We need a wall-mounted fibre terminal box for apartment buildings. The operator's feeder cable comes in, its fibres are spliced, and up to 48 subscribers each end on an SC port (IEC 61754-4). Two crews use it. A splicer works in it once. After that, other people plug and move patch cords for years, and they should have no need to go near the splices. So each crew needs its own locked access, using the 9 mm triangular key they all carry, with a quarter turn at 1 N m or less. Bigger buildings mount boxes directly above one another, with cords running from box to box, and everything still has to open at least 90 degrees.

On the wall we can give it 530 mm across including the cable seals, 200 mm up and down and 170 mm out. Keep it under 4 kg, on four 5 mm wall screws. It takes two feeder cables of 10 to 16.5 mm and two later ones of about 11 mm, each with a 2 mm strength member, and any of them may be pulled with 100 N without loading the glass. It holds 48 splices in the usual sleeves, up to 60 mm long. The splicer must reach any splice without lifting other fibres out, and whatever he opens should stay open, on the wall or on a bench. No fibre in service may bend tighter than 25 mm radius.

It lives in stairwells and basements, at -25 to 60 °C. We want IP55 in service, and any plastic in the walls and covers must reach UL 94 V-0. Plan on 20,000 a year. It's a mid-priced product: cost matters, but a box that needs a second visit costs us more.

## Design

**Two crews, two rooms**

The brief describes two boxes in one: a splice room opened once and a patch room opened for years. I measure x along the box from the left end, y up from mid-height and z out from the wall.

I first try the rooms one behind the other, with the patch field in front of the trays. Slack storage and trays need about 124 mm of depth. A plug with its boot reaches 38 mm from its panel, and the cord then needs about 30 mm to turn. That makes 192 mm against a limit of 170, so the rooms go side by side: a cover 296.8 mm long over the splices and a separate door over the patch field, 1 mm apart. The shell is 450 x 180 x 152 mm.

For the shell I compare steel with plastic. The outside area is about 0.35 m², so 1.2 mm steel weighs 3.3 kg and leaves 0.7 kg for everything else, of which the adapters and pigtail plugs take 48 x 8 g = 0.38 kg. PC-ABS V0 with 3 mm walls comes to roughly 1.2 kg. At 20,000 a year, injection moulding carries its tools.

A tub with four walls would need a large slide for the lower face, which has a hinge, cross ribs and a cord port. I leave that side of the body open and close it with two flat mouldings, the ribbed panel and the port wall. The price is a set of seams, which get grooves and rebates for silicone. The panel's ribs stand 7 mm out at 18 mm pitch and make the 3 mm wall about nine times as stiff in bending along the ribs.

**The patch field leans**

The 48 adapters stand in six rows of eight, at 16 x 18 mm pitch, in a steel partition between the rooms. If it stood square to the wall, the front row would hide the five behind it. Leaning it 19° brings each deeper row out by 16 x sin 19° = 5.2 mm and points the plugs toward the door. A 45° lean would be easier still to reach, but the partition would run 116 mm along the box where it now takes 40. With both rooms keeping their length, the box would grow from 473 to 549 mm over its seals, past the 530 limit.

The partition is 1.5 mm galvanised sheet from a progressive die, thin enough for the adapters' spring clips. In front of the lowest boots about 60 mm remains to the end wall, enough for a cord to turn toward the ports in the top and bottom faces. Those ports line up between stacked boxes.

A moulded bridge on the partition carries a lip for each lid's gasket and the keepers of two locks. Partition and bridge come out together: five screws, 9 mm toward the door, then out. That is how the inner plugs are reached.

**Splices like pages**

Loose stacked trays would mean carrying live fibre to reach the bottom one. I use six hinged trays of eight splices. Their pivots step 11 mm back for each 10 mm of height, so each tray turns 95.5° and leans on the next; the top one leans on the trays' spine. Fibre enters beside the pivot in a loop, which opens as the tray turns and isn't pulled. On the wall the pivots stand upright and weight doesn't swing the trays; on a bench, with the box stood on its end, it does. Sprung fingers on the spine therefore drop behind a lobe on each arm. A tray's weight turns it with 40 to 50 N mm, and the top tray's lid, 25 g at 88 mm, adds 22. A finger 3 mm thick and 23 mm long, lifted 0.9 mm, is strained 1.5 x 3 x 0.9 / 23² = 0.8%, which ABS bears. I estimate at least 50 N mm of hold, a thin margin for the lower trays and too little for the top one, which could swing shut. Fingers 4 mm thick would hold 50 x (4/3)³ = 118 N mm, but at 1.0% strain, close to the 1.1% or so that ABS takes in frequent use, so they would have to be cycled first. How to hold the top tray with more than 72 N mm is still to be worked out.

The fibre tracks run round islands with 30 mm corners, and spare tube winds round two spools of 30 mm radius or more. Rubber combs grip the sleeves.

**Cables that get pulled**

Each feeder enters through a stepped EPDM cone, cut to suit its sheath; the two later cables share an oval seal between the cones. Inside, a zinc-plated steel anchor ties each sheath and clamps each strength member in a post, on the cable's own axis. The four cables lie one behind another as seen from the front, so the posts step 20 mm along the box and a driver reaches every screw.

A pull on the outermost cable, 100 mm from the anchor's foot, would tip the plate. A nose 115 mm from the foot bears on the entry plate's rim and takes 100 x 100 / 115 = 87 N. The weak section is the neck under each shelf, 16 x 1.5 mm: 100 N at 8.75 mm twists it with 875 N mm, or 875 / (0.31 x 16 x 1.5²) = 78 MPa, and direct shear adds 1.5 x 100 / (16 x 1.5) = 6. The softest DC01 yields in shear at about 80, so the anchor needs 2 mm sheet, which brings the sum down to about 50, and then a pull test.

**Keeping two lids shut**

The foam gaskets are 4 mm thick in a 2.7 mm gap, squeezed by a third. The cover's locks stand 229 mm apart, and a lid that bows between them leaks. Beams 16 mm deep run there; on its own, such a beam is (16/6)³ = 19 times as stiff as the 6 mm ribs elsewhere.

Each lock is a glass-filled nylon spindle with a triangular head and a cam behind. A ramp on the cam draws the lid down, and an O-ring squeezed by a fifth seals the shank and holds the setting. The cover turns on one 3 mm stainless pin along its lower edge and hangs out of the way. The door turns sideways on two short pins.

**Putting it together**

The port wall goes into the body first. The entry plate gets its seals and is screwed to the ribbed panel, and the pair slides on from below. Screws, wall-screw plugs and port closures follow, then spine, spools, strap and saddles, all screwed down from the front. Trays go in from the bottom up, each with its pin. The patch field arrives complete with adapters and pigtails, then the anchor. Cover and door come last, with gaskets and locks already fitted. Adapters, pigtails, saddles, strap, plugs, O-rings and standard fasteners are bought.

**Check against the brief**

- Size: met, about 473 x 181 x 153 mm over seals, knuckles and closures, against 530 x 200 x 170.
- Mass: specified at 3.2 kg against 4; to be weighed.
- 48 SC ports, 48 splices, sleeves to 60 mm: met, with 6 x 8 of each and about 79 mm of room for a sleeve in the outermost grooves.
- Separate locked access with the 9 mm key, quarter turn: met by 9 mm heads that turn 90° between stops, though the common key lets either crew open both sides. The 1 N m is to be tested.
- Opening 90°: met. Both lids reach 194° on a free wall; with another box touching below, the cover stops at about 100°.
- Stacking with cords between boxes: the ports line up, but how many cords pass once they are sealed is to be worked out.
- Four 5 mm wall screws: met, each in a 5.5 mm hole under a rubber plug.
- Cables of 10 to 16.5 mm and two of about 11 mm: met. The cones can be cut to bores of 16.2 to 9.6 mm, which stretch over the sheath, and the oval seal has two 11 mm holes, each closed by a 1 mm skin that is pierced for its cable.
- 100 N pull: missed on paper in the anchor's necks, with 84 MPa against 80 in the softest steel; to be tested in 2 mm sheet.
- Reaching any splice: met, by turning up the trays above it. Staying open: missed on paper by the top tray, with 50 N mm of hold against up to 72, and to be tested on a bench for the others. With the box on its back both lids lie open by their weight; on the wall the cover hangs, and weight doesn't swing the door.
- Bend radius: 30 mm in tracks and on spools. The pigtail loops are laid by hand and must be checked on first boxes. If an uncut cable loop is threaded through the oval hole, its tubes fold to fit while they pass: to less than 22 mm in a hole 44 mm long. The hole is therefore 53 mm long, which lets a 3 mm tube through at (53 - 3) / 2 = 25 mm, one tube at a time. The entry plate's two screw bosses stand 28 mm either side of its middle, clear of the seal, and 41 - 53 / 2 - 21 / 2 = 4 mm of wall is left beside each cone's hole, more than the wall's own thickness.
- -25 to 60 °C: not shown yet. The plastics and EPDM bear it, but the gaskets' foam has no grade; one must be chosen, and its set tested after long squeezing at 60 °C.
- V-0 walls and covers: specified for the shell, in PC-ABS V0, and for the locks in the lids, whose spindles and cams are a V-0 glass-filled nylon. The plain grade is slightly cheaper, but would miss. V-0 holds only down to a grade's rated thickness, and the lids' skirts thin to 0.9 mm, so the shell's grade must be rated there.
- IP55: to be tested with the port closures whole. Missed once they are cut for cords, because slit rubber won't stop a jet. Each port needs a split seal clamped round its cords, with spare bores plugged and the cord saddle behind it moved back to make room; whether 48 cords fit, and still turn at 25 mm radius, is to be worked out. This change, the top tray's stronger hold and the anchor's thicker sheet are still missing from the model below, and all three hold up its release.
- Cost: not costed. The volume suits the moulds and dies.

Two compromises stay, and the buyer has yet to be asked about both. Cleaning an inner plug means lifting out the patch field, and replacing the whole box means splicing again.

design.py (build123d, millimetres) builds the pieces and their assembly, and ends with product, the parts list, where each made piece names the folder of its shop programs. Its other words: bodies: what moves as one, the first standing still; joins: how the copies of a body hold; joints: a tree, each at 0 in the pose drawn; after: joints that move first; holds_by: the pair that keeps a setting, or hand, or load; stops: copies that meet at the end of a range; followers: pushed along until they touch; cables: drawn only; order: each copy with the way it comes from, and how far; show: about six seconds of the product at work; stands: false if it is held, hung or bolted down; mounted: what a wall, door or bench holds; flexes: a piece that bends as the hinge; in_place: wound, tied or threaded where it sits; limbs: a latch, tab or flap that bends as part of its piece; yearly: how many are made in a year; spec: the ratings, loads, sizes and flows of such a product. Part 1 of 2:

FILE: design.py
"""48-fibre terminal box, lying on its back: z = 0 is the wall, and the ribbed face (-y) hangs downward."""

from math import acos, atan, cos, degrees, hypot, radians, sin, tan

from build123d import *


# Shell
LENGTH, WIDTH, HEIGHT = 450, 180, 152
FRONT, REAR = -WIDTH / 2, WIDTH / 2
CORNER = 3
WALL, PLAY = 3, 0.1
BLEND, ROOT = 1.4, WALL / 4  # inside radii: between two walls, and at the root of a rib or boss
DRAFT, SHUT_DRAFT = 1, 3  # ribs and bosses; steel that shuts on steel
DEEP_DRAFT = 0.5  # the deep walls lean in toward the back
RIM, LAND = 144, 145.6  # top of the walls, and of the lips that press the gaskets
LIP, LIP_INSET = 1, 2
LEDGE, SILL = 4, 8  # the back's front edge, and the rib behind it
END = 440  # inner face of the end wall that carries the door
LEAN, SEAM_FOOT = 19, 347  # the slanted joint between the two rooms
SEALANT = 1.5  # width of the grooves in the fixed seams
WALL_HOLES = [(x, y) for x in (130, 427) for y in (-60, 73)]  # for 5 mm wall screws, clear of the fibres
SCREW_WELL = 12  # a rubber plug shuts each wall screw out of the box

# Screws
SCREW, SCREW_LENGTH, SHORT_SCREW, PILOT, CLEAR = 2.9, 9.5, 6.5, 2.3, 3.4
BOSS, BOSS_DEPTH, EAR, TAB = 7, 9, 8.6, 2.5
DECK = WALL + BOSS_DEPTH  # top of the bosses on the back

# Ribbed panel and port wall
PANEL_IN, PANEL_OUT, PORT_WALL_OUT = -80, -83, -86
RIB, RIB_FIRST, RIB_PITCH, RIB_COUNT = 2.2, 19, 18, 18
RAIL, BAND = 2.5, 3.5
FRAME_X, FRAME_Z, BAR_Z = (196, 254), (7.5, 43), 58.5  # the frame among the ribs, and the bar over it
PANEL_FEET = [(x, -73) for x in (40, 110, 180, 250)]
PORT_WALL_FEET = [(x, -76) for x in (381, 428)]
PANEL_GATE, PORT_WALL_GATE, GATE_WIDTH = 172, 404, 12  # on their lower edges
PORT, PORT_SIZE, PORT_BEAD = (390.5, 35.5), (55, 23), 1.5
KNOCKOUTS = [(PORT[0] + dx, 60.5) for dx in (-25, 25)]
KNOCKOUT = 4.5, 1.7  # diameter and depth; drilled through for the bolts between stacked boxes

# Covers and hinges
COVER_END, DOOR_START = 296.8, 297.8
SKIRT_EDGE, SKIRT_LEAD = 0.9, 10  # the skirts' inner faces slope, and lead the lids over the lips
SKIRT, AXIS_INSET, KNUCKLE = 1.5, 3.5, 4.2  # the knuckles stand 0.7 proud, not flush, to bear a push at the stop
UNDER, HINGE_Z = HEIGHT - WALL, HEIGHT - AXIS_INSET
SKIRT_FOOT, NOTCH, NECK = HINGE_Z - AXIS_INSET, HINGE_Z - RIM, 5
COVER_HINGE, DOOR_HINGE = FRONT + AXIS_INSET, LENGTH - AXIS_INSET
KNUCKLE_PITCH, KNUCKLE_GAP, KNUCKLE_COUNT = 21, 0.4, 14
KNUCKLES = [11 + k * KNUCKLE_PITCH for k in range(KNUCKLE_COUNT)]
PANEL_KNUCKLES, COVER_KNUCKLES = KNUCKLES[::2], KNUCKLES[1::2]
PIN, PIN_BORE, PIN_TAIL, PIN_POINT = 3, 3.2, 3.4, 0.7  # a pin slips through all its bores; only its upset, knurled tail bites
HINGE_PIN, PIVOT_PIN = (292, 12), (45, 3)  # length and tail: the cover's, and that of door and trays
DOOR_KNUCKLE, DOOR_POCKET, DOOR_TICK = 66, (42.5, 53), 40
SWING = round(180 + degrees(acos(AXIS_INSET / hypot(AXIS_INSET, NOTCH)) - atan(AXIS_INSET / NOTCH)), 1)  # until the notches meet the knuckles
GASKET, GASKET_WIDTH, GASKET_SEAT = 4, 4, 148.3  # soft closed-cell foam, squeezed by a third
LID_RIB, LID_RIB_DEPTH, LID_BEAM_DEPTH = 1.8, 6, 16  # the beams keep the gaskets pressed between the locks
COVER_RIBS, COVER_BEAMS, DOOR_BEAMS = (88, 148, 208), (70, 78), (-80.5, 83.5)  # the beams also prop the walls against a push
WALL_RIB, WALL_RIB_Y, WALL_RIB_TOP = 1.2, COVER_BEAMS[1] + 1.8, RIM - 2  # ribs of the rear wall
GASKET_EDGES = (PLAY, 1.5), (GASKET_WIDTH - PLAY, 0.5)  # inset and corner radius, outside and inside
COVER_SEAL = (SKIRT, COVER_END - SKIRT, COVER_HINGE + NOTCH, REAR - SKIRT)
DOOR_SEAL = (DOOR_START + SKIRT, DOOR_HINGE - NOTCH, PORT_WALL_OUT - 0.5, REAR - SKIRT)
COVER_GATE, DOOR_GATE, SPRUE = (133, 0), (397, 0), 3.5  # the sprue marks are cut off level with the knuckles
LABEL, WARNING = (43, 254, -31, 31), (306, 338, -83, -55)

# Locks
COVER_LOCKS, DOOR_LOCK = [(49, 72), (278, 72)], (314, 0)
WELL, WELL_WALL, WELL_DEPTH, WELL_FLOOR = 17.5, 1.5, 10, 4
SEAT = HEIGHT - WELL_DEPTH
SHANK, SQUARE, SQUARE_LENGTH, RING_CORD = 10, 7, 4, 1.5
RING_SEAT, RING_DEPTH = SHANK + 1.6 * RING_CORD, 2.5  # the O-ring is squeezed by a fifth
LEAD, LEAD_ANGLE, LEAD_ROUND = 1, 20, 0.3  # its lead-ins on seat and shank, ISO 3601-2: length, angle and edge radius
LEAD_RISE = LEAD * tan(radians(LEAD_ANGLE))
CAM_TOP, CAM_WIDTH, CAM_REACH, CAM_HUB, CAM_BOSS = -WELL_FLOOR - 0.2, 10, 20, 6, 14  # below the seat
KEEPER_Z, KEEPER_SLOPE = SEAT + CAM_TOP, 2
KEEPER = (COVER_LOCKS[0][0] + 11.5, COVER_LOCKS[0][0] + 26.5, 65)  # from x, to x, and its tip
KEEPER_RIB = (COVER_LOCKS[0][0] + 22, COVER_LOCKS[0][0] + 24.5)  # carries the lock's pull down to the back

# Cable entry
ENTRY_Y, ENTRY_Z, CONE_PITCH = -65, 71, 82
CONES = [ENTRY_Z - CONE_PITCH / 2, ENTRY_Z + CONE_PITCH / 2]
PLATE_EDGE, PLATE_HALF, PLATE_CORNER = -42, 59, 8
OVAL_PITCH, OVAL_CABLE = 28, 11
CONE_HOLE, OVAL_HOLE, SQUEEZE = 21, (53, 16), 0.4  # an uncut loop's 3 mm tubes pass the oval at 25 mm radius; rubber necks are so much larger than their holes
PLATE_BOSS = 12.5
PLATE_SCREWS = [(-75.5, ENTRY_Z + dz) for dz in (-28, 28)]  # between the oval seal and the cones

# Cable anchor: for each cable a pair of tie slots and a post, in steps, so that every screw faces the cover
STEEL, COLLAR, BOLT, BOLT_LENGTH = 1.5, 1.4, 4, 10  # sheet thickness and inside bend radius; a drawn collar; the clamp and earth screws
CABLES = [CONES[1], ENTRY_Z + OVAL_PITCH / 2, ENTRY_Z - OVAL_PITCH / 2, CONES[0]]
POSTS = [(48 + 20 * k, z) for k, z in enumerate(CABLES)]
POST, POST_HEIGHT, POST_EYE, POST_FLOOR, STUD, STUD_LENGTH = 9, 12, 4.5, 2.5, 5, 8
MEMBER = 2  # a cable's strength member, which lies in the post's eye on the cable's own axis
POST_DROP, POST_OFFSET, SHELF_WIDTH = POST_FLOOR + MEMBER / 2, 8, 16  # the thickest cable lies straight along the plate, in line with its cone
TIE_BACK, TIE_PITCH, TIE_SLOT = 30, 12, (6, 2.5)
ANCHOR_Y, ANCHOR_TOP, ANCHOR_FOOT = ENTRY_Y + POST_OFFSET + STEEL, ENTRY_Z + PLATE_HALF, 16  # the plate's back, top and foot
ANCHOR_NOSE, ANCHOR_START, ANCHOR_END = 5.3, 10.5, POSTS[-1][0] + SHELF_WIDTH / 2  # its nose bears on the entry plate's rim
ANCHOR_FEET, EARTH = [(x, ANCHOR_Y + 6.5) for x in (20, 104)], (84, ANCHOR_Y + 9)

# Adapter panel and bridge
SHELF, SHELF_LENGTH, FOOT_LENGTH = 128.5, 21.5, 23  # underside of the top flange; both flanges from their corners
PATCH_Y, PATCH_WIDTH = 2.2, 164
SLOPE = (SHELF - DECK) / cos(radians(LEAN))
CUTOUT = (9.5, 13.2)  # SC simplex adapter, IEC 61754-4
ROWS, COLUMNS, ROW_PITCH, COLUMN_PITCH = 6, 8, 16, 18
ADAPTERS = [(24 + ROW_PITCH * row, COLUMN_PITCH * (column - (COLUMNS - 1) / 2)) for row in range(ROWS) for column in range(COLUMNS)]
PLUG_REACH = 38  # from the panel to the end of a plug's boot
PATCH_FEET = [(360, PATCH_Y + k * COLUMN_PITCH) for k in (-3, 0, 3)]  # a driver passes between the columns of plugs
PANEL_TIE, REAR_TIE = (285, -73), (285.5, 80)
LUG_FOOT = SHELF - 12
PADS = [(KEEPER[0] - 2.5, KEEPER[1] + 2.5, KEEPER[2] - 1), (REAR_TIE[0] - 6, REAR_TIE[0] + 6, REAR_TIE[1] - 5)]  # under keeper and lug
BRIDGE, BRIDGE_WALL = (289.5, 303), 2.5
BRIDGE_SEAL, BRIDGE_ENDS = 2, (PANEL_IN + 1.4, REAR - WALL - 1.4)  # a foam pad seals each end, so the patch field lifts out
BRIDGE_SCREWS = [(sum(BRIDGE) / 2, y) for y in (-60, -16, 36)]

# Trays, spine, spools and strap
TRAYS, TRAY_Y, TRAY_PITCH, TRAY_STEP = 6, 13, 10, 11
TRAY_START, TRAY_LENGTH, TRAY_WIDTH, TRAY_CORNER = 16, 145, 98, 40
TRAY_FLOOR, TRAY_WALL, TRAY_TAB, LID = 2, 1.8, 1.2, 1.5
TRAY_TOP, TRAY_MIDDLE = TRAY_PITCH - TRAY_FLOOR, TRAY_START + TRAY_LENGTH / 2
FIBRE_RADIUS, LANE, TRAY_TIE = 30, 42, 22  # the fibres come in a lane under the trays, in line with their mouths and ties
ISLAND, ISLAND_WALL, ISLAND_GATE = (112, 72), 1.5, (38, 9)  # the coils run outside it, and the splices lie inside
HOLDER, HOLDER_BASE, COMB = (30, 67), 1.2, (6, 5.5)  # length and width; thickness; a comb's length and height
GROOVE, GROOVE_MOUTH, GROOVE_Z, GROOVE_PITCH = 2.2, 1.8, 2.8, 4.5  # for sleeves of 2.4 to 3, up to 60 long
GROOVES = [16 + k * GROOVE_PITCH for k in range(4)]
ARM, HUB, CHEEK = (19, PIVOT_PIN[0] / 2), 3.3, (14.3, 18.7)  # inner and outer faces of a tray's arms and of the spine's cheeks
LOBE, NOSE, LIFT = 6, 2.5, 0.9  # radii of the lobe on each arm and of the nose that rides on it; the nose's travel
FINGER, FINGER_LENGTH, FINGER_REACH, SLIT = 3, 23, 26, 1.2
NOSE_X = -(LOBE + NOSE - LIFT)
FINGER_X = -LOBE - 0.3 - FINGER / 2
NOSE_ANGLE = degrees(acos((NOSE_X ** 2 + LOBE ** 2 - NOSE ** 2) / (2 * LOBE * -NOSE_X)))  # from the nose to the corner that it touches
STOP_RIB = 3  # the cheeks run on behind the spine's back, and stiffen the stop of the raised trays
LID_HOOKS, BARB, BARB_TOP, LID_TAB = (40, 85), 0.5, -1, 10
SPOOLS, SPOOL_HEIGHT, SPOOL_TAB, SPOOL_SCREWS = (126, 204), 60, 12, 30
PIVOTS = [(83 - k * TRAY_STEP, WALL + SPOOL_HEIGHT + TRAY_FLOOR + k * TRAY_PITCH) for k in range(TRAYS)]
TRAY_SWING = round(2 * degrees(atan(TRAY_STEP / TRAY_PITCH)), 1)  # past upright, where a tray lies on the next
SPINE_FEET = [(x, TRAY_Y + dy) for x in (25, 82) for dy in (-32, 32)]
SPOOL_FEET = [(x + way * SPOOL_SCREWS / 2, TRAY_Y) for x in SPOOLS for way in (-1, 1)]
STRAP, STRAP_WIDTH, STRAP_HALF, STRAP_X = 1.5, 16, TRAY_WIDTH / 2 + 0.3, sum(SPOOLS) / 2
STRAP_TOP = WALL + SPOOL_HEIGHT + TRAYS * TRAY_PITCH + LID - DECK

# Saddles that hold the pigtails in their lanes, and the patch cords in line with the ports
FIBRE_SADDLE, CORD_SADDLE, SADDLE_FOOT, SADDLE_LOOP = (10, 36), (24, 32), 2, (4, 10)  # windows; the loop stands beside the screw
SADDLES = [(x, TRAY_Y + way * LANE) for way, last in ((-1, 130), (1, 96)) for x in (200, STRAP_X, last)]
CORD_SADDLES = [(402, -66), (402, 70)]

# Frames on the leaning walls and on the slanted panel
LEFT_WALL = Pos(0, 0, RIM) * Rot(0, -DEEP_DRAFT, 0) * Pos(0, 0, -RIM)
REAR_WALL = Pos(0, REAR, RIM) * Rot(-DEEP_DRAFT, 0, 0) * Pos(0, -REAR, -RIM)
END_WALL = Pos(END, 0, RIM) * Rot(0, DEEP_DRAFT, 0) * Pos(-END, 0, -RIM)
PANEL_HINGE = Plane((0, COVER_HINGE, HINGE_Z), x_dir=(1, 0, 0), z_dir=(0, 1, 0))
COVER_HINGE_PLANE = Plane((0, COVER_HINGE, HINGE_Z))


def seam(z):
    return SEAM_FOOT - z * tan(radians(LEAN))


def inset(z):
    """How far a deep wall stands in at that height."""
    return (RIM - z) * tan(radians(DEEP_DRAFT))


PATCH_PLACE = Pos(seam(SHELF), PATCH_Y, SHELF) * Rot(0, 90 - LEAN, 0)


def level(z):
    return Plane.XY.offset(z)


def front(y):
    return Plane.XZ.offset(-y)


def side(x):
    return Plane.YZ.offset(x)


def on(frame, plane):
    return Plane(frame * plane.location)


def span(a0, a1, b0, b1, r=0, grow=0, mode=Mode.ADD):
    """A rectangle in the open sketch, by its edges."""
    size = abs(a1 - a0) + 2 * grow, abs(b1 - b0) + 2 * grow
    with Locations(((a0 + a1) / 2, (b0 + b1) / 2)):
        RectangleRounded(*size, r + grow, mode=mode) if r else Rectangle(*size, mode=mode)


def outline(*points, mode=Mode.ADD):
    """A polygon in the open sketch, anticlockwise."""
    Polygon(*points, align=None, mode=mode)


def slant(x0, x1, z0, z1, mode=Mode.ADD):
    """A strip along the slanted joint, from x0 to x1 beside it."""
    outline((seam(z0) + x0, z0), (seam(z0) + x1, z0), (seam(z1) + x1, z1), (seam(z1) + x0, z1), mode=mode)


def blocks(plane, edges, depth, draft=0, mode=Mode.ADD):
    with BuildSketch(plane) as sketch:
        for box in edges:
            span(*box)
    extrude(sketch.sketch, depth, taper=draft, mode=mode)


def rounds(plane, spots, d, depth, draft=0, mode=Mode.ADD):
    with BuildSketch(plane) as sketch, Locations(*spots):
        Circle(d / 2)
    extrude(sketch.sketch, depth, taper=draft, mode=mode)


def holes(plane, spots, d, depth, draft=0):
    rounds(plane, spots, d, depth, draft, Mode.SUBTRACT)


def pilots(plane, spots, depth):
    """Cored holes in which the screws form their threads."""
    holes(plane, spots, PILOT + 0.05, depth, DEEP_DRAFT)


def roots(part, *points):
    """The sharp edges along which something stands up from the faces at those points."""
    def rises(edge, up):
        return any(part.is_inside(edge @ 0.5 + (up + way * up.cross(edge % 0.5)) * PLAY) for way in (-1, 1))

    faces = [min(part.faces(), key=lambda face: face.distance_to(point)) for point in points]
    return ShapeList(dict.fromkeys(edge for face in faces for edge in face.edges() if rises(edge, face.normal_at(edge @ 0.5))))


def round_pocket(pocket, mouth, radius):
    """Rounds every corner of a pocket but those of its mouth, which opens that way."""
    fillet(pocket.edges() - pocket.faces().group_by(Axis((0, 0, 0), mouth))[-1].edges(), radius)


def ears(z, spots, wall_y):
    """Flat screw ears that stand in from a front wall."""
    for x, y in spots:
        grow = (y - wall_y) * tan(radians(DEEP_DRAFT))
        blocks(front(wall_y), [(x - EAR / 2, x + EAR / 2, z, z + TAB, 0, grow)], wall_y - y - EAR / 2, DEEP_DRAFT)
    holes(level(z - 1), spots, CLEAR, TAB + 2)


def knuckle_windows(plane, centres, beyond=0, open_top=0):
    """Each knuckle is open to one side in its middle third and to the other at its ends, so its bore needs no core pin."""
    third, slope = KNUCKLE_PITCH / 6, tan(radians(SHUT_DRAFT))
    grow, half = NOTCH * slope, PIN_BORE / 2 + PLAY
    with BuildPart() as middle:
        blocks(plane.offset(NOTCH), [(x - third, x + third, -half - open_top, half, 0, grow) for x in centres], -NOTCH - beyond, SHUT_DRAFT)
    with BuildPart() as ends:
        boxes = [(x + way * third, x + way * KNUCKLE_PITCH / 2, -half, half, 0, grow) for x in centres for way in (-1, 1)]
        blocks(plane.offset(-NOTCH), boxes, NOTCH + beyond, SHUT_DRAFT)
    return middle.part, ends.part


def plate_outline(grow=0, start=FRONT):
    span(FRONT - 20, PLATE_EDGE, ENTRY_Z - PLATE_HALF, ENTRY_Z + PLATE_HALF, PLATE_CORNER, grow)
    span(start, REAR, 0, HEIGHT, mode=Mode.INTERSECT)

def make_body():
    with BuildPart() as body:
        # Back, left end and rear side, open to the front
        blocks(level(RIM), [(0, LENGTH + 10, FRONT - 10, REAR, CORNER)], -RIM, DEEP_DRAFT)
        fillet(body.faces().sort_by(Axis.Z)[0].edges(), 2)
        blocks(level(0), [(-1, LENGTH, FRONT, REAR + 1)], HEIGHT, mode=Mode.INTERSECT)
        with BuildPart(mode=Mode.SUBTRACT) as room:
            blocks(level(RIM), [(WALL, END, FRONT - 10, REAR - WALL)], WALL - RIM, DEEP_DRAFT)
            round_pocket(room, (0, 0, 1), 1.2)  # less than elsewhere, to run out at the ledge's top
        # Ribbed hollow under the door's hinge
        with BuildPart(mode=Mode.SUBTRACT) as hollow:
            with BuildSketch(on(END_WALL, side(END + WALL + 9))):
                outline((FRONT + WALL, WALL), (REAR - WALL - inset(WALL), WALL), (REAR - WALL, RIM - 0.5), (FRONT + WALL, RIM - 0.5))
                span(-DOOR_KNUCKLE - WALL, DOOR_KNUCKLE + WALL, RIM - BAND, RIM, mode=Mode.SUBTRACT)
                for y in (-44, 0, 44):
                    span(y - 0.8, y + 0.8, 0, RIM, mode=Mode.SUBTRACT)
            extrude(amount=-9, taper=1.5 * DRAFT)
            round_pocket(hollow, END_WALL.x_axis.direction, BLEND)
        blocks(front(FRONT), [(END + WALL, END + WALL + 1, LEDGE, RIM - BAND)], -0.4, mode=Mode.SUBTRACT)
        # Gasket lips, and the notch for the port wall's tab
        lip_y = REAR - WALL, REAR - LIP_INSET
        blocks(level(RIM), [(LIP_INSET, WALL, PANEL_IN + PLAY, lip_y[1]), (LIP_INSET, COVER_END - LIP_INSET, *lip_y),
                            (DOOR_START + LIP_INSET, END + WALL, *lip_y), (END, END + WALL, PANEL_OUT + PLAY, lip_y[1])], LAND - RIM)
        blocks(level(RIM), [(END - 1, DOOR_HINGE - KNUCKLE, PORT_WALL_OUT - PLAY, PANEL_OUT + PLAY)], -RAIL, mode=Mode.SUBTRACT)
        # Door knuckles
        for y in (-DOOR_KNUCKLE, REAR):
            with BuildSketch(front(y)):
                span(DOOR_HINGE - KNUCKLE, LENGTH, RIM, HINGE_Z)
                with Locations((DOOR_HINGE, HINGE_Z)):
                    Circle(KNUCKLE)
                    Circle(PIN_BORE / 2, mode=Mode.SUBTRACT)
            extrude(amount=REAR - DOOR_KNUCKLE)
        # Screw bosses and wells, and sills for the ribbed panel and the adapter panel
        feet = PANEL_FEET + PORT_WALL_FEET + PATCH_FEET + SPINE_FEET + SPOOL_FEET + ANCHOR_FEET + SADDLES + CORD_SADDLES
        rounds(level(WALL), feet, BOSS, BOSS_DEPTH, DRAFT)
        rounds(level(WALL), WALL_HOLES, SCREW_WELL + 4, BOSS_DEPTH, DEEP_DRAFT)
        blocks(level(WALL), [(10, SEAM_FOOT - 1, PANEL_IN, PANEL_IN + 1.8)], SILL - WALL, DRAFT)
        blocks(level(WALL), [(SEAM_FOOT - 2, SEAM_FOOT, PANEL_IN + 1, REAR - WALL)], BOSS_DEPTH, DRAFT)
        # Keeper of the left lock; its underside is a ramp for the cam
        x0, x1, tip = KEEPER
        root = REAR - WALL + 0.5
        low = KEEPER_Z - (root - COVER_LOCKS[0][1] - 1) * tan(radians(KEEPER_SLOPE))
        with BuildSketch(side(x0)):
            rise = (root - tip) * tan(radians(KEEPER_SLOPE))
            outline((root, low), (root, low + 4), (tip + 0.1, low + 4), (tip, low + rise))
        extrude(amount=x1 - x0)
        blocks(front(root), [(*KEEPER_RIB, SILL, low + 3)], root - tip - 1, DEEP_DRAFT)
        # Ribs of the rear wall; their sloping tops lead the cover's beam in
        with BuildPart() as ribs:
            grow = (WALL_RIB_TOP - WALL) * tan(radians(DEEP_DRAFT))
            blocks(level(WALL), [(x - WALL_RIB / 2, x + WALL_RIB / 2, WALL_RIB_Y, root - 0.3, 0, grow) for x in COVER_RIBS], WALL_RIB_TOP - WALL, DEEP_DRAFT)
            chamfer(ribs.edges().group_by(Axis.Z)[-1].group_by(Axis.Y)[0], 3)
        # Lug for the adapter panel
        with BuildPart():
            rounds(level(LUG_FOOT), [REAR_TIE], BOSS, SHELF - LUG_FOOT, DRAFT)
            blocks(level(LUG_FOOT), [(REAR_TIE[0] - 1.5, REAR_TIE[0] + 1.5, REAR_TIE[1], root)], SHELF - LUG_FOOT, DRAFT)
            split(bisect_by=Plane((0, REAR - 2, LUG_FOOT)).rotated((-KEEPER_SLOPE, 0, 0)))
        # Hollow pads, on which the slide that frees keeper and lug runs clear of the sill
        blocks(level(WALL), [(x0, x1, y, root - 1) for x0, x1, y in PADS], SILL + 1 - WALL, DRAFT)
        # All of these are rounded into the back and the rear wall, and the keeper's rib into pad and keeper
        fillet(roots(body.part, (SPOOLS[0], TRAY_Y, WALL), (LENGTH / 2, REAR - WALL, RIM / 2), *[(x, tip + 5, RIM / 2) for x in KEEPER_RIB]), ROOT)
        with BuildPart(mode=Mode.SUBTRACT) as coring:
            blocks(level(0), [(x0 + TAB, x1 - TAB, y + TAB, root - 2) for x0, x1, y in PADS], SILL + 1 - WALL, DRAFT)
            round_pocket(coring, (0, 0, -1), BLEND)
        # Screw holes and wall holes
        pilots(level(DECK), feet, -BOSS_DEPTH)
        pilots(level(SHELF), [REAR_TIE], -BOSS_DEPTH)
        holes(level(DECK), WALL_HOLES, SCREW_WELL, 1 - BOSS_DEPTH, DEEP_DRAFT)
        holes(level(0), WALL_HOLES, 5.5, WALL + 1)
        # Ledge with its sealant groove, and the port wall's sill
        blocks(level(WALL), [(WALL, END, FRONT, PANEL_IN + 1)], LEDGE - WALL)
        vestiges = [(x - GATE_WIDTH / 2 - 1, x + GATE_WIDTH / 2 + 1, y + 0.2, y + WALL - 0.2) for x, y in ((PANEL_GATE, PANEL_OUT), (PORT_WALL_GATE, PORT_WALL_OUT))]
        grooves = [(x0, x1, y + (WALL - SEALANT) / 2, y + (WALL + SEALANT) / 2) for x0, x1, y in ((2 * WALL, SEAM_FOOT, PANEL_OUT), (SEAM_FOOT - WALL, END - WALL, PORT_WALL_OUT))]
        blocks(level(LEDGE), vestiges + grooves, -0.8, mode=Mode.SUBTRACT)
        blocks(level(WALL), [(SEAM_FOOT + 4, END, PANEL_OUT, PANEL_OUT + 2)], SILL - WALL, DRAFT)
        # Rebated notch for the entry plate
        for grow, depth in ((0.2, WALL / 2), (0.2 - WALL, WALL + 1)):
            with BuildSketch(on(LEFT_WALL, side(-1))):
                plate_outline(grow, FRONT - 1)
            extrude(amount=depth + 1, mode=Mode.SUBTRACT)
        # Cord port and knock-outs toward the box stacked above
        with BuildSketch(front(REAR)), Locations(PORT):
            SlotOverall(*PORT_SIZE)
        extrude(amount=2 * WALL, mode=Mode.SUBTRACT)
        holes(on(REAR_WALL, front(REAR)), KNOCKOUTS, *KNOCKOUT)
    return body.part


def make_ribbed_panel():
    left, lip_end = WALL + PLAY, COVER_END - LIP_INSET
    ribs = [RIB_FIRST + k * RIB_PITCH for k in range(RIB_COUNT)]
    framed = [x for x in ribs if FRAME_X[0] < x < FRAME_X[1]]
    half = RIB / 2
    with BuildPart() as panel:
        with BuildSketch(front(PANEL_IN)):
            outline((left + inset(LEDGE), LEDGE), (seam(LEDGE), LEDGE), (seam(RIM), RIM), (lip_end, RIM), (lip_end, LAND), (LIP_INSET, LAND), (LIP_INSET, RIM), (left, RIM))
        extrude(amount=WALL)
        blocks(front(PANEL_IN), [(0, left + inset(LEDGE) + SEALANT / 2, LEDGE, RIM)], SEALANT, mode=Mode.SUBTRACT)  # rebate for sealant
        # Ribs, the frame among them, top rail and slanted border
        with BuildSketch(front(PANEL_OUT)):
            for x in ribs:
                span(x - half, x + half, LEDGE, RIM)
            span(*FRAME_X, *FRAME_Z, grow=half)
            span(*FRAME_X, *FRAME_Z, grow=-half, mode=Mode.SUBTRACT)
            span(framed[0] - half, framed[-1] + half, BAR_Z - half, BAR_Z + half)
            for x in (framed[0], framed[-1]):
                span(x - RIB, x + RIB, FRAME_Z[1] + half, BAR_Z - half, mode=Mode.SUBTRACT)
            span(framed[-1] - RIB, framed[-1] + RIB, LEDGE, FRAME_Z[0] - half, mode=Mode.SUBTRACT)
            span(FRAME_X[1] - half, FRAME_X[1] + half, LEDGE, FRAME_Z[0])
            span(left, seam(RIM), RIM - RAIL, RIM)
            slant(-WALL, 0, LEDGE, RIM)
            slant(0, 50, 0, HEIGHT, Mode.SUBTRACT)
        extrude(amount=PANEL_OUT - FRONT, taper=DRAFT)
        # Lip that holds the port wall's edge
        with BuildSketch(front(PORT_WALL_OUT)):
            slant(-1, BAND, LEDGE, RIM)
        extrude(amount=BAND, taper=DRAFT)
        # Knuckles
        with BuildSketch(*[side(x) for x in PANEL_KNUCKLES]):
            span(FRONT, PANEL_OUT, RIM, HINGE_Z)
            with Locations((COVER_HINGE, HINGE_Z)):
                Circle(KNUCKLE)
                Circle(PIN_BORE / 2, mode=Mode.SUBTRACT)
        extrude(amount=(KNUCKLE_PITCH - KNUCKLE_GAP) / 2, both=True)
        holes(side(KNUCKLES[0] - (KNUCKLE_PITCH - KNUCKLE_GAP) / 2), [(COVER_HINGE, HINGE_Z)], PIN_BORE + 1, 0.6, 45)  # lead-in for the pin's knurl
        blocks(front(PANEL_OUT), [(max(x - 10, left), x + 10, RIM - 1, RIM) for x in PANEL_KNUCKLES], PANEL_OUT - FRONT)
        add(knuckle_windows(PANEL_HINGE, PANEL_KNUCKLES, open_top=KNUCKLE), mode=Mode.SUBTRACT)
        blocks(front(PANEL_IN), [(x + dx - 2.5, x + dx + 2.5, RIM - 1.3, RIM + 0.1) for x in PANEL_KNUCKLES for dx in (-3.5, 3.5)], 7, DRAFT, Mode.SUBTRACT)  # coring
        # Ears for the back, the adapter panel and the entry plate
        ears(DECK, PANEL_FEET, PANEL_IN)
        ears(SHELF + STEEL, [PANEL_TIE], PANEL_IN)
        with BuildSketch(on(LEFT_WALL, side(PLATE_BOSS))):
            for y, z in PLATE_SCREWS:
                span(PANEL_IN - 1, y + 4, z - 5, z + 5)
                with Locations((y + 5 - CLEAR / 2, z)):
                    SlotOverall(10, CLEAR, mode=Mode.SUBTRACT)
        extrude(amount=TAB)
    return panel.part


def make_port_wall():
    right, lip_start, gap = END - PLAY, DOOR_START + LIP_INSET, 0.6  # the gap lies under the ribbed panel's lip
    tab_x, tab_z = DOOR_HINGE - KNUCKLE - PLAY, RIM - RAIL + 0.7
    with BuildPart() as wall:
        with BuildSketch(front(PANEL_OUT)):
            outline((seam(LEDGE) + gap, LEDGE), (right - inset(LEDGE), LEDGE), (right, tab_z), (tab_x, tab_z), (tab_x, LAND),
                    (lip_start, LAND), (lip_start, RIM), (seam(RIM) + gap, RIM))
            with Locations(PORT):
                SlotOverall(*PORT_SIZE, mode=Mode.SUBTRACT)
        extrude(amount=WALL)
        with BuildSketch(front(PORT_WALL_OUT)):
            foot = LEDGE + 2
            outline((seam(foot) + BAND + 0.3, foot), (right - inset(foot), foot), (right - inset(foot), foot + RAIL), (seam(foot + RAIL) + BAND + 0.3, foot + RAIL))
        extrude(amount=PORT_WALL_OUT - FRONT, taper=DRAFT)
        holes(front(PORT_WALL_OUT), KNOCKOUTS, KNOCKOUT[0], -KNOCKOUT[1])
        # Rebates for sealant along both ends
        with BuildSketch(front(PORT_WALL_OUT)):
            slant(0, gap + SEALANT, LEDGE, RIM - 1)
        extrude(amount=-1, mode=Mode.SUBTRACT)
        blocks(front(PANEL_OUT), [(right - inset(LEDGE) - SEALANT / 2, END, LEDGE, tab_z)], SEALANT, mode=Mode.SUBTRACT)
        # Rib that closes up to the adapter panel and the bridge
        with BuildSketch(front(PANEL_OUT)):
            slant(gap, gap + RAIL, LEDGE, RIM)
            span(lip_start, lip_start + 2, RIM - 5, LAND)
        extrude(amount=-WALL)
        ears(DECK, PORT_WALL_FEET, PANEL_OUT)
    return wall.part


def lid_ribs(along, across, depth):
    """Ribs under a lid: (y, from x, to x) and (x, from y, to y)."""
    half = LID_RIB / 2
    boxes = [(x0, x1, y - half, y + half) for y, x0, x1 in along] + [(x - half, x + half, y0, y1) for x, y0, y1 in across]
    blocks(level(UNDER), boxes, -depth, DEEP_DRAFT)


def lid_seat(seal):
    """The fence inside the gasket; within it the plate is thinner."""
    blocks(level(GASKET_SEAT), [(*seal, 0, -GASKET_WIDTH)], -2)
    blocks(level(UNDER), [(*seal, 0, -GASKET_WIDTH - SKIRT)], -WALL, mode=Mode.SUBTRACT)


def ring_seat():
    """The room for an O-ring under a well's floor, with a lead-in whose edges are rounded."""
    r, rim = RING_SEAT / 2, RING_SEAT / 2 + 1
    lead = (r, -LEAD), (r + LEAD_RISE, 0)
    with BuildPart() as seat:
        with BuildSketch(Plane.XZ) as section:
            outline((0, -RING_DEPTH), (r, -RING_DEPTH), *lead, (rim, 0), (rim, 1), (0, 1))
            fillet([section.vertices().sort_by_distance(corner)[0] for corner in lead], LEAD_ROUND)
        revolve(axis=Axis.Z)
    return seat.part


def lock_wells(locks, turn):
    """Each has a seat for its O-ring, and a ring with a gap whose ends stop the cam."""
    outer = WELL + 2 * WELL_WALL
    rounds(level(UNDER), locks, outer, SEAT - WELL_FLOOR - UNDER, DRAFT)
    holes(level(HEIGHT), locks, WELL, -WELL_DEPTH, DRAFT)
    add([Pos(x, y, SEAT) * ring_seat() for x, y in locks], mode=Mode.SUBTRACT)
    holes(level(SEAT), locks, SHANK + 0.3, -WELL_FLOOR)
    for x, y in locks:
        with BuildSketch(Plane((x, y, SEAT - WELL_FLOOR)).rotated((0, 0, turn))) as stop:
            Circle(outer / 2 - 0.4)
            Circle(CAM_BOSS / 2 + 0.5, mode=Mode.SUBTRACT)
            span(-CAM_WIDTH / 2, outer, -outer, CAM_WIDTH / 2, mode=Mode.SUBTRACT)
        extrude(stop.sketch, -SQUARE_LENGTH)


def well_mouths(part, locks):
    return [e for e in part.faces().sort_by(Axis.Z)[-1].edges().filter_by(GeomType.CIRCLE) if any((e.arc_center - (*at, HEIGHT)).length < 1 for at in locks)]


def make_cover():
    edge = COVER_HINGE + NOTCH
    with BuildPart() as cover:
        blocks(level(SKIRT_FOOT), [(0, COVER_END, FRONT - 10, REAR, CORNER)], HEIGHT - SKIRT_FOOT, DRAFT)
        fillet(cover.faces().sort_by(Axis.Z)[-1].edges(), 1)
        blocks(level(SKIRT_FOOT), [(0, COVER_END, FRONT - 10, REAR, CORNER, -SKIRT_EDGE)], GASKET_SEAT - SKIRT_FOOT, SKIRT_LEAD, Mode.SUBTRACT)
        split(bisect_by=front(edge), keep=Keep.BOTTOM)
        with BuildSketch(*[side(x) for x in COVER_KNUCKLES]):
            span(COVER_HINGE, edge, HEIGHT - NECK, HEIGHT)
            with Locations((COVER_HINGE, HINGE_Z)):
                Circle(KNUCKLE)
                Circle(PIN_BORE / 2, mode=Mode.SUBTRACT)
        extrude(amount=(KNUCKLE_PITCH - KNUCKLE_GAP) / 2, both=True)
        add(knuckle_windows(COVER_HINGE_PLANE, COVER_KNUCKLES), mode=Mode.SUBTRACT)
        # Gasket seat, ribs and beams
        lid_seat(COVER_SEAL)
        lid_ribs([(y, 6, 288) for y in (-50, 0, 36, *COVER_BEAMS)], [(x, -77, 84) for x in (7.5, *COVER_RIBS, 278)], LID_RIB_DEPTH)
        lid_ribs([(y, 78, 266) for y in COVER_BEAMS], [(7.5, -75, 82), (278, -75, 46), *[(x, *COVER_BEAMS) for x in COVER_RIBS]], LID_BEAM_DEPTH)
        lock_wells(COVER_LOCKS, 0)
        fillet(well_mouths(cover, COVER_LOCKS), 0.8)
        rounds(level(HEIGHT), [COVER_GATE], SPRUE, KNUCKLE - AXIS_INSET)
        # Outline of the label field
        with BuildSketch(level(HEIGHT)):
            span(*LABEL, 10)
            span(*LABEL, 10, -1.2, Mode.SUBTRACT)
        extrude(amount=-0.4, mode=Mode.SUBTRACT)
    return cover.part


def make_door():
    edge, reach = DOOR_HINGE - NOTCH, DOOR_KNUCKLE - KNUCKLE_GAP / 2
    with BuildPart() as door:
        blocks(level(SKIRT_FOOT), [(DOOR_START, LENGTH + 10, FRONT, REAR, CORNER)], HEIGHT - SKIRT_FOOT, DRAFT)
        fillet(door.faces().sort_by(Axis.Z)[-1].edges(), 1)
        blocks(level(SKIRT_FOOT), [(DOOR_START, LENGTH + 10, FRONT, REAR, CORNER, -SKIRT_EDGE)], GASKET_SEAT - SKIRT_FOOT, SKIRT_LEAD, Mode.SUBTRACT)
        split(bisect_by=side(edge), keep=Keep.BOTTOM)
        # One long knuckle, bored at both ends and cored from below between them
        with BuildSketch(front(0)):
            span(edge, DOOR_HINGE, HEIGHT - NECK, HEIGHT)
            with Locations((DOOR_HINGE, HINGE_Z)):
                Circle(KNUCKLE)
        extrude(amount=reach, both=True)
        near, far = DOOR_POCKET
        blocks(level(RIM), [(DOOR_HINGE - 2, DOOR_HINGE + 2, -near - 1, near + 1)], UNDER + 0.5 - RIM, SHUT_DRAFT, Mode.SUBTRACT)
        for way in (-1, 1):  # each pin's point stands in a pocket, from which it is levered out
            blocks(level(RIM), [(DOOR_HINGE - 2.2, DOOR_HINGE + 2.2, way * near, way * far)], HINGE_Z + 2 - RIM, SHUT_DRAFT, Mode.SUBTRACT)
            holes(front(way * reach), [(DOOR_HINGE, HINGE_Z)], PIN_BORE, way * (reach - far + 1))
        blocks(level(HEIGHT - 1), [(DOOR_HINGE - 2, LENGTH + 1, y - 1, y + 1) for y in (-DOOR_TICK, DOOR_TICK)], 2, mode=Mode.SUBTRACT)
        # Gasket seat, ribs and beams
        lid_seat(DOOR_SEAL)
        lid_ribs([(y, 304, 437) for y in (*DOOR_BEAMS, -40, 40)], [(x, *DOOR_BEAMS) for x in (324, 397)], LID_RIB_DEPTH)
        lid_ribs([(y, 322, 430) for y in DOOR_BEAMS], [(324, *DOOR_BEAMS)], LID_BEAM_DEPTH)
        lock_wells([DOOR_LOCK], 180)
        fillet(well_mouths(door, [DOOR_LOCK]), 0.8)
        rounds(level(HEIGHT), [DOOR_GATE], SPRUE, KNUCKLE - AXIS_INSET)
        # Sunk field with the moulded warning triangle
        x0, x1, y0, y1 = WARNING
        with BuildSketch(level(HEIGHT)):
            span(*WARNING, 2)
            with Locations(((x0 + x1) / 2, y0 + 10)):
                RegularPolygon(14.5, 3, rotation=90, mode=Mode.SUBTRACT)
                RegularPolygon(11.5, 3, rotation=90)
                Circle(2.5, mode=Mode.SUBTRACT)
        extrude(amount=-0.4, mode=Mode.SUBTRACT)
    return door.part


def gasket(seal):
    with BuildPart() as ring:
        with BuildSketch():
            for (by, r), mode in zip(GASKET_EDGES, (Mode.ADD, Mode.SUBTRACT)):
                span(*seal, r + by, -by, mode)
        extrude(amount=GASKET)
    return ring.part


def make_cover_gasket():
    return gasket(COVER_SEAL)


def make_door_gasket():
    return gasket(DOOR_SEAL)


def make_bridge_seal():
    with BuildPart() as pad:
        blocks(level(0), [(*BRIDGE, SHELF + STEEL, LAND, 0.5)], BRIDGE_SEAL)
    return pad.part

def pin_profile(length, tail):
    r, thick = PIN / 2, PIN_TAIL / 2
    return [(0, 0), (thick - 0.2, 0), (thick, 0.2), (thick, tail), (r, tail + 0.5), (r, length - 2 * PIN_POINT), (r - PIN_POINT, length), (0, length)]


def knurled_pin(size):
    with BuildPart() as pin:
        with BuildSketch(Plane.XZ):
            outline(*pin_profile(*size))
        revolve(axis=Axis.Z)
    return pin.part


def make_hinge_pin():
    return knurled_pin(HINGE_PIN)


def make_pivot_pin():
    return knurled_pin(PIVOT_PIN)


def make_lock_spindle():
    with BuildPart() as spindle:
        rounds(level(0), [(0, 0)], 15, 1.5)
        with BuildSketch(level(1.5)) as head:  # for a 9 mm triangular cabinet key
            RegularPolygon(7, 3, rotation=90)
            fillet(head.vertices(), 1.5)
        extrude(amount=5.5, taper=DRAFT)
        # The square's corners pass clear through the seated O-ring, and the shank's lead-in opens it
        rounds(level(0), [(0, 0)], SHANK, CAM_TOP + LEAD)
        rounds(level(CAM_TOP + LEAD), [(0, 0)], SHANK, -LEAD, LEAD_ANGLE)
        fillet(spindle.edges().group_by(Axis.Z)[0] + spindle.edges().filter_by(GeomType.CIRCLE).group_by(Axis.Z)[1], LEAD_ROUND)
        blocks(level(CAM_TOP), [(-SQUARE / 2, SQUARE / 2, -SQUARE / 2, SQUARE / 2, 1.4)], -SQUARE_LENGTH)
        pilots(level(CAM_TOP - SQUARE_LENGTH), [(0, 0)], 12)
    return spindle.part


def make_lock_cam():
    half, ramp = CAM_WIDTH / 2, 2
    with BuildPart() as cam:
        blocks(level(CAM_TOP), [(-half, CAM_REACH, -half, half, 4)], -SQUARE_LENGTH)
        rounds(level(CAM_TOP), [(0, 0)], CAM_BOSS, -CAM_HUB)
        # Ramps on the leading edge and the tip draw the cover down onto its gasket
        with BuildSketch(side(10.5)):
            outline((0.5, CAM_TOP), (half, CAM_TOP - ramp), (half, CAM_TOP))
        extrude(amount=CAM_REACH, mode=Mode.SUBTRACT)
        with BuildSketch(front(0)):
            outline((CAM_REACH - 5, CAM_TOP), (CAM_REACH, CAM_TOP - ramp), (CAM_REACH, CAM_TOP))
        extrude(amount=half, both=True, mode=Mode.SUBTRACT)
        blocks(level(CAM_TOP), [(0, 0, 0, 0, 0, (SQUARE + PLAY) / 2)], -SQUARE_LENGTH, mode=Mode.SUBTRACT)
        holes(level(CAM_TOP), [(0, 0)], 3.2, -CAM_HUB)
    return cam.part


def make_entry_plate():
    inside = WALL + PLAY
    with BuildPart() as plate:
        # Outer lip, middle and inner band: the groove between them slides over the wall's rebate
        with BuildSketch(side(0)):
            plate_outline()
        extrude(amount=WALL / 2 - PLAY)
        with BuildSketch(side(0)):
            plate_outline(-WALL)
        extrude(amount=inside)
        with BuildSketch(side(inside)):
            plate_outline(0, PANEL_IN + PLAY)
            span(PANEL_IN + 2, PLATE_EDGE - 5, ENTRY_Z - PLATE_HALF + 5, ENTRY_Z + PLATE_HALF - 5, 3, mode=Mode.SUBTRACT)
        extrude(amount=2)
        with BuildSketch(side(0)):
            with Locations(*[(ENTRY_Y, z) for z in CONES]):
                Circle(CONE_HOLE / 2)
            with Locations((ENTRY_Y, ENTRY_Z)):
                SlotOverall(*OVAL_HOLE, rotation=90)
        extrude(amount=inside, mode=Mode.SUBTRACT)
        # Bosses for the ribbed panel, and a fork for the anchor's nose
        rounds(side(inside), PLATE_SCREWS, BOSS - 0.5, PLATE_BOSS - inside, DRAFT)
        pilots(side(PLATE_BOSS), PLATE_SCREWS, -BOSS_DEPTH)
        prongs = [(y - 1.25, y + 1.25, ANCHOR_TOP - 5, ANCHOR_TOP - 0.1) for y in (ANCHOR_Y - STEEL - 1.4, ANCHOR_Y + 1.4)]
        blocks(side(inside + 2), prongs, 4.5, DRAFT)
    return plate.part


def make_cone_grommet():
    """Cut off at the step that suits a cable of 10 to 16.5; z = 0 is the plate's outer face."""
    steps, rise, shrink, skin, neck = 7, 2.8, 1.1, 1.4, CONE_HOLE / 2
    bore = neck - 1.8
    stairs = [(10.6 - k * shrink, 3 + (k + up) * rise) for k in range(steps) for up in (0, 1)]
    inside = [(r - skin, z - skin) for r, z in stairs[1:]]
    with BuildPart() as cone:
        with BuildSketch(Plane.XZ):
            outline((bore, -WALL - 2), (neck + 0.3, -WALL - 2), (neck + 1.3, -WALL - 0.6), (neck + 1.3, -WALL), (neck + SQUEEZE, -WALL), (neck + SQUEEZE, 0), (12.5, 0), (12.5, 2.2), (11.7, 3),
                    *stairs, (0, stairs[-1][1]), (0, inside[-1][1]), *inside[:1:-1], (bore, inside[1][1]))
        revolve(axis=Axis.Z)
    return cone.part


def oval_grommet(size, bead, proud):
    """An oval plug whose groove grips a wall; z = 0 is the wall's outer face."""
    for grow, z0, z1 in ((bead, 0, proud), (SQUEEZE, -WALL, 0), (bead, -WALL - 1.5, -WALL)):
        with BuildSketch(level(z0)) as ring:
            SlotOverall(size[0] + 2 * grow, size[1] + 2 * grow)
        extrude(ring.sketch, z1 - z0)


def make_oval_seal():
    """Pierced for two cables; for the bared tubes of an uncut loop it is also slit to its ends, and laid round both legs."""
    with BuildPart() as seal:
        oval_grommet(OVAL_HOLE, 1.5, 1.2)
        chamfer(seal.faces().sort_by(Axis.Z)[0].edges(), 0.9)
        holes(level(1.2), [(way * OVAL_PITCH / 2, 0) for way in (-1, 1)], OVAL_CABLE, -4.7)
        blocks(level(-WALL - 1.5), [(-6, 6, -5.5, 5.5, 2)], 3.7, mode=Mode.SUBTRACT)
    return seal.part


def make_port_closure():
    length, width = PORT_SIZE
    with BuildPart() as closure:
        oval_grommet(PORT_SIZE, PORT_BEAD, 1)
        chamfer(closure.faces().sort_by(Axis.Z)[0].edges(), 0.9)
        for z, depth in ((1, -1), (-WALL - 1.5, 2.8)):
            with BuildSketch(level(z)):
                SlotOverall(length - 4, width - 4)
            extrude(amount=depth, mode=Mode.SUBTRACT)
        # Slits between the fingers, closed by a skin that is cut where cords pass
        slits = [(-23, 23, -0.5, 0.5)] + [(x - 0.5, x + 0.5, -8, 8) for x in range(-18, 19, 4)]
        blocks(level(0), slits, -0.9, mode=Mode.SUBTRACT)
    return closure.part


def anchor_flange(x0, x1, y, root, reach):
    """A flange of the anchor: its outer face lies at y, its root at y + root, and its tip at z = reach."""
    outer, way = (0, 1) if reach > 0 else (STEEL, -1)
    inner, under = outer + way * STEEL, y + STEEL * root / abs(root)
    with BuildPart() as flange:
        with BuildSketch(side(x0)) as section:
            outline((y + root, outer), (y, outer), (y, reach), (under, reach), (under, inner), (y + root, inner))
            fillet(section.vertices().sort_by_distance((y, outer))[0], 2 * STEEL)
            fillet(section.vertices().sort_by_distance((under, inner))[0], STEEL)
        extrude(amount=x1 - x0)
        fillet(flange.edges().filter_by(Axis.Y).sort_by(lambda e: abs(e.center().Z - reach))[:2], 2)
    return flange.part


def anchor_steps(rise):
    """The plate's stepped edge, from the lowest shelf to the nose; rise is the height at which each shelf's finger ends."""
    points = []
    for x, z in POSTS[::-1]:
        left, right, top, notch = x - SHELF_WIDTH / 2, x + SHELF_WIDTH / 2, z - POST_DROP + rise, z - POST_DROP - 2 * STEEL - 2
        points += [(right, top, 2), (left, top, 2), (left, notch, 1), (left - 4, notch, 1)]
    return points + [(left - 4, ANCHOR_TOP, 4), (ANCHOR_NOSE, ANCHOR_TOP, 1), (ANCHOR_NOSE, ANCHOR_TOP - 6, 1), (ANCHOR_START, ANCHOR_TOP - 12, 1)]


def tie_slots():
    return [(x - TIE_BACK, z + way * TIE_PITCH / 2) for x, z in POSTS for way in (-1, 1)]


def make_cable_anchor():
    """Stands on the back, and lifts out with its cables; y is the height in the box, and the cables lie on the +z side."""
    bend, shelf_z = 2 * STEEL, STEEL + POST_OFFSET
    with BuildPart() as anchor:
        with BuildSketch() as web:
            steps = anchor_steps(-bend - 0.5)
            outline((ANCHOR_START, DECK + bend + 0.5), (ANCHOR_END, DECK + bend + 0.5), *[point[:2] for point in steps])
            for x, y, r in steps:
                if r != 2:
                    fillet(web.vertices().sort_by_distance((x, y))[0], r)
            with Locations(*tie_slots()):
                RectangleRounded(*TIE_SLOT, 1, mode=Mode.SUBTRACT)
        extrude(amount=STEEL)
        for x, z in POSTS:
            add(anchor_flange(x - SHELF_WIDTH / 2, x + SHELF_WIDTH / 2, z - POST_DROP, -bend - 0.5, shelf_z + POST_OFFSET))
            holes(front(z - POST_DROP), [(x, shelf_z)], STUD + 0.3, STEEL)
        add(anchor_flange(ANCHOR_START, ANCHOR_END, DECK, bend + 0.5, -ANCHOR_FOOT))
        holes(front(DECK), [(x, ANCHOR_Y - y) for x, y in ANCHOR_FEET], CLEAR, -STEEL)
        earth = [(EARTH[0], ANCHOR_Y - EARTH[1])]
        rounds(front(DECK), earth, BOLT + STEEL, COLLAR)  # drawn collar, tapped for the earth screw
        holes(front(DECK + STEEL), earth, BOLT, STEEL + COLLAR)
    return anchor.part


def post_profile(stud):
    r = POST / 2
    return [(0, -STUD_LENGTH), (stud / 2 - 0.4, -STUD_LENGTH), (stud / 2, 0.4 - STUD_LENGTH), (stud / 2, 0), (r, 0), (r, POST_HEIGHT - 0.5), (r - 0.5, POST_HEIGHT), (0, POST_HEIGHT)]


def make_clamp_post():
    """The strength member passes through the eye, and a screw from above presses it to the eye's floor."""
    eye = POST_FLOOR + POST_EYE / 2
    with BuildPart() as post:
        with BuildSketch(Plane.XZ):
            outline(*post_profile(STUD))
        revolve(axis=Axis.Z)
        holes(side(-POST), [(0, eye)], POST_EYE, 2 * POST)
        holes(level(eye), [(0, 0)], BOLT, POST_HEIGHT)
    return post.part


def make_adapter_panel():
    """The slope lies in XY and runs downhill along +x."""
    home = PATCH_PLACE.inverse()
    with BuildPart() as panel:
        top, foot, shift = seam(SHELF), seam(DECK), STEEL * tan(radians(90 - LEAN) / 2)
        corners = [(top, SHELF), (foot + shift, DECK + STEEL), (foot, DECK), (top + shift, SHELF + STEEL)]
        with BuildSketch(on(home, front(PATCH_Y))) as section:
            outline((top - SHELF_LENGTH, SHELF), corners[0], corners[2], (foot + FOOT_LENGTH, DECK), (foot + FOOT_LENGTH, DECK + STEEL),
                    corners[1], corners[3], (top - SHELF_LENGTH, SHELF + STEEL))
            for corner, radius in zip(corners, (STEEL, STEEL, 2 * STEEL, 2 * STEEL)):
                fillet(section.vertices().sort_by_distance(corner)[0], radius)
        extrude(amount=PATCH_WIDTH / 2, both=True)
        with BuildSketch(), Locations(*ADAPTERS):
            Rectangle(*CUTOUT)
        extrude(amount=STEEL, mode=Mode.SUBTRACT)
        holes(on(home, level(DECK)), PATCH_FEET, CLEAR, STEEL)
        holes(on(home, level(SHELF)), BRIDGE_SCREWS + [REAR_TIE], CLEAR, STEEL)
        holes(on(home, level(SHELF)), [PANEL_TIE], PILOT, STEEL)
    return panel.part


def keeper_notches():
    """Where the cams of cover and door swing in under the bridge's two walls."""
    (x0, x1), y_cover, y_door, foot = BRIDGE, COVER_LOCKS[1][1], DOOR_LOCK[1], SHELF + STEEL
    with BuildPart() as notches:
        boxes = [(x0 - 1, x0 + 4, y_cover - 19, y_cover + 7), (x1 - 4, x1 + 1, y_door - 7, y_door + 19)]
        blocks(level(foot), boxes, KEEPER_Z - foot, SHUT_DRAFT)
        fillet(notches.edges().filter_by(Axis.X).group_by(Axis.Z)[-1], BRIDGE_WALL / 2)
    return notches.part


def make_bridge():
    """Lies between cover and door: a lip for each gasket, and the keepers of two locks."""
    foot, (y0, y1) = SHELF + STEEL, BRIDGE_ENDS
    inner = BRIDGE[0] + BRIDGE_WALL, BRIDGE[1] - BRIDGE_WALL
    with BuildPart() as bridge:
        blocks(level(foot), [(*BRIDGE, y0, y1)], RIM - foot, DEEP_DRAFT)
        with BuildPart(mode=Mode.SUBTRACT) as channel:
            blocks(level(foot), [(*inner, y0 + BRIDGE_WALL, y1 - BRIDGE_WALL)], RIM - BRIDGE_WALL - foot, DEEP_DRAFT)
            round_pocket(channel, (0, 0, -1), BRIDGE_WALL / 2)
        with BuildSketch(level(RIM - BRIDGE_WALL)):
            for _, y in BRIDGE_SCREWS:
                span(inner[0] - 1, inner[1] + 1, y - 1, y + 1)
            with Locations(*BRIDGE_SCREWS):
                Circle(3.1)
        extrude(amount=foot - RIM + BRIDGE_WALL, taper=DRAFT)
        pilots(level(foot), BRIDGE_SCREWS, 11)
        lips = COVER_END - LIP_INSET - LIP, DOOR_START + LIP_INSET
        blocks(level(RIM), [(x, x + LIP, y0 + 0.15, y1 - 0.15) for x in lips], LAND - RIM)
        add(keeper_notches(), mode=Mode.SUBTRACT)
    return bridge.part


def tray_outline(grow=0):
    half = TRAY_WIDTH / 2
    span(TRAY_START, TRAY_START + TRAY_LENGTH, -half, half, TRAY_CORNER, grow)
    span(TRAY_START, TRAY_MIDDLE, -half, half, 4, grow)


def tray_tab_places():
    """On the inner face of the outer wall, with +x pointing inward."""
    across, along, bend = TRAY_WIDTH / 2 - TRAY_WALL, TRAY_LENGTH / 2 - TRAY_WALL, TRAY_CORNER - TRAY_WALL
    places = [Location((TRAY_MIDDLE + dx, way * across), -way * 90) for dx in (-25, 25) for way in (-1, 1)]
    places += [Location((TRAY_MIDDLE + way * along, 0), 90 + way * 90) for way in (-1, 1)]
    return places + [Location((TRAY_MIDDLE + along - bend, way * (across - bend)), 180 + way * 45) * Pos(-bend, 0) for way in (-1, 1)]


def tray_windows():
    """The room under each tab, open through the floor."""
    with BuildPart() as windows:
        with BuildSketch(level(-TRAY_FLOOR)), Locations(*tray_tab_places()):
            span(-0.6, 10, -4.2, 4.2)
        extrude(amount=TRAY_PITCH - TRAY_TAB, taper=SHUT_DRAFT)
    return windows.part
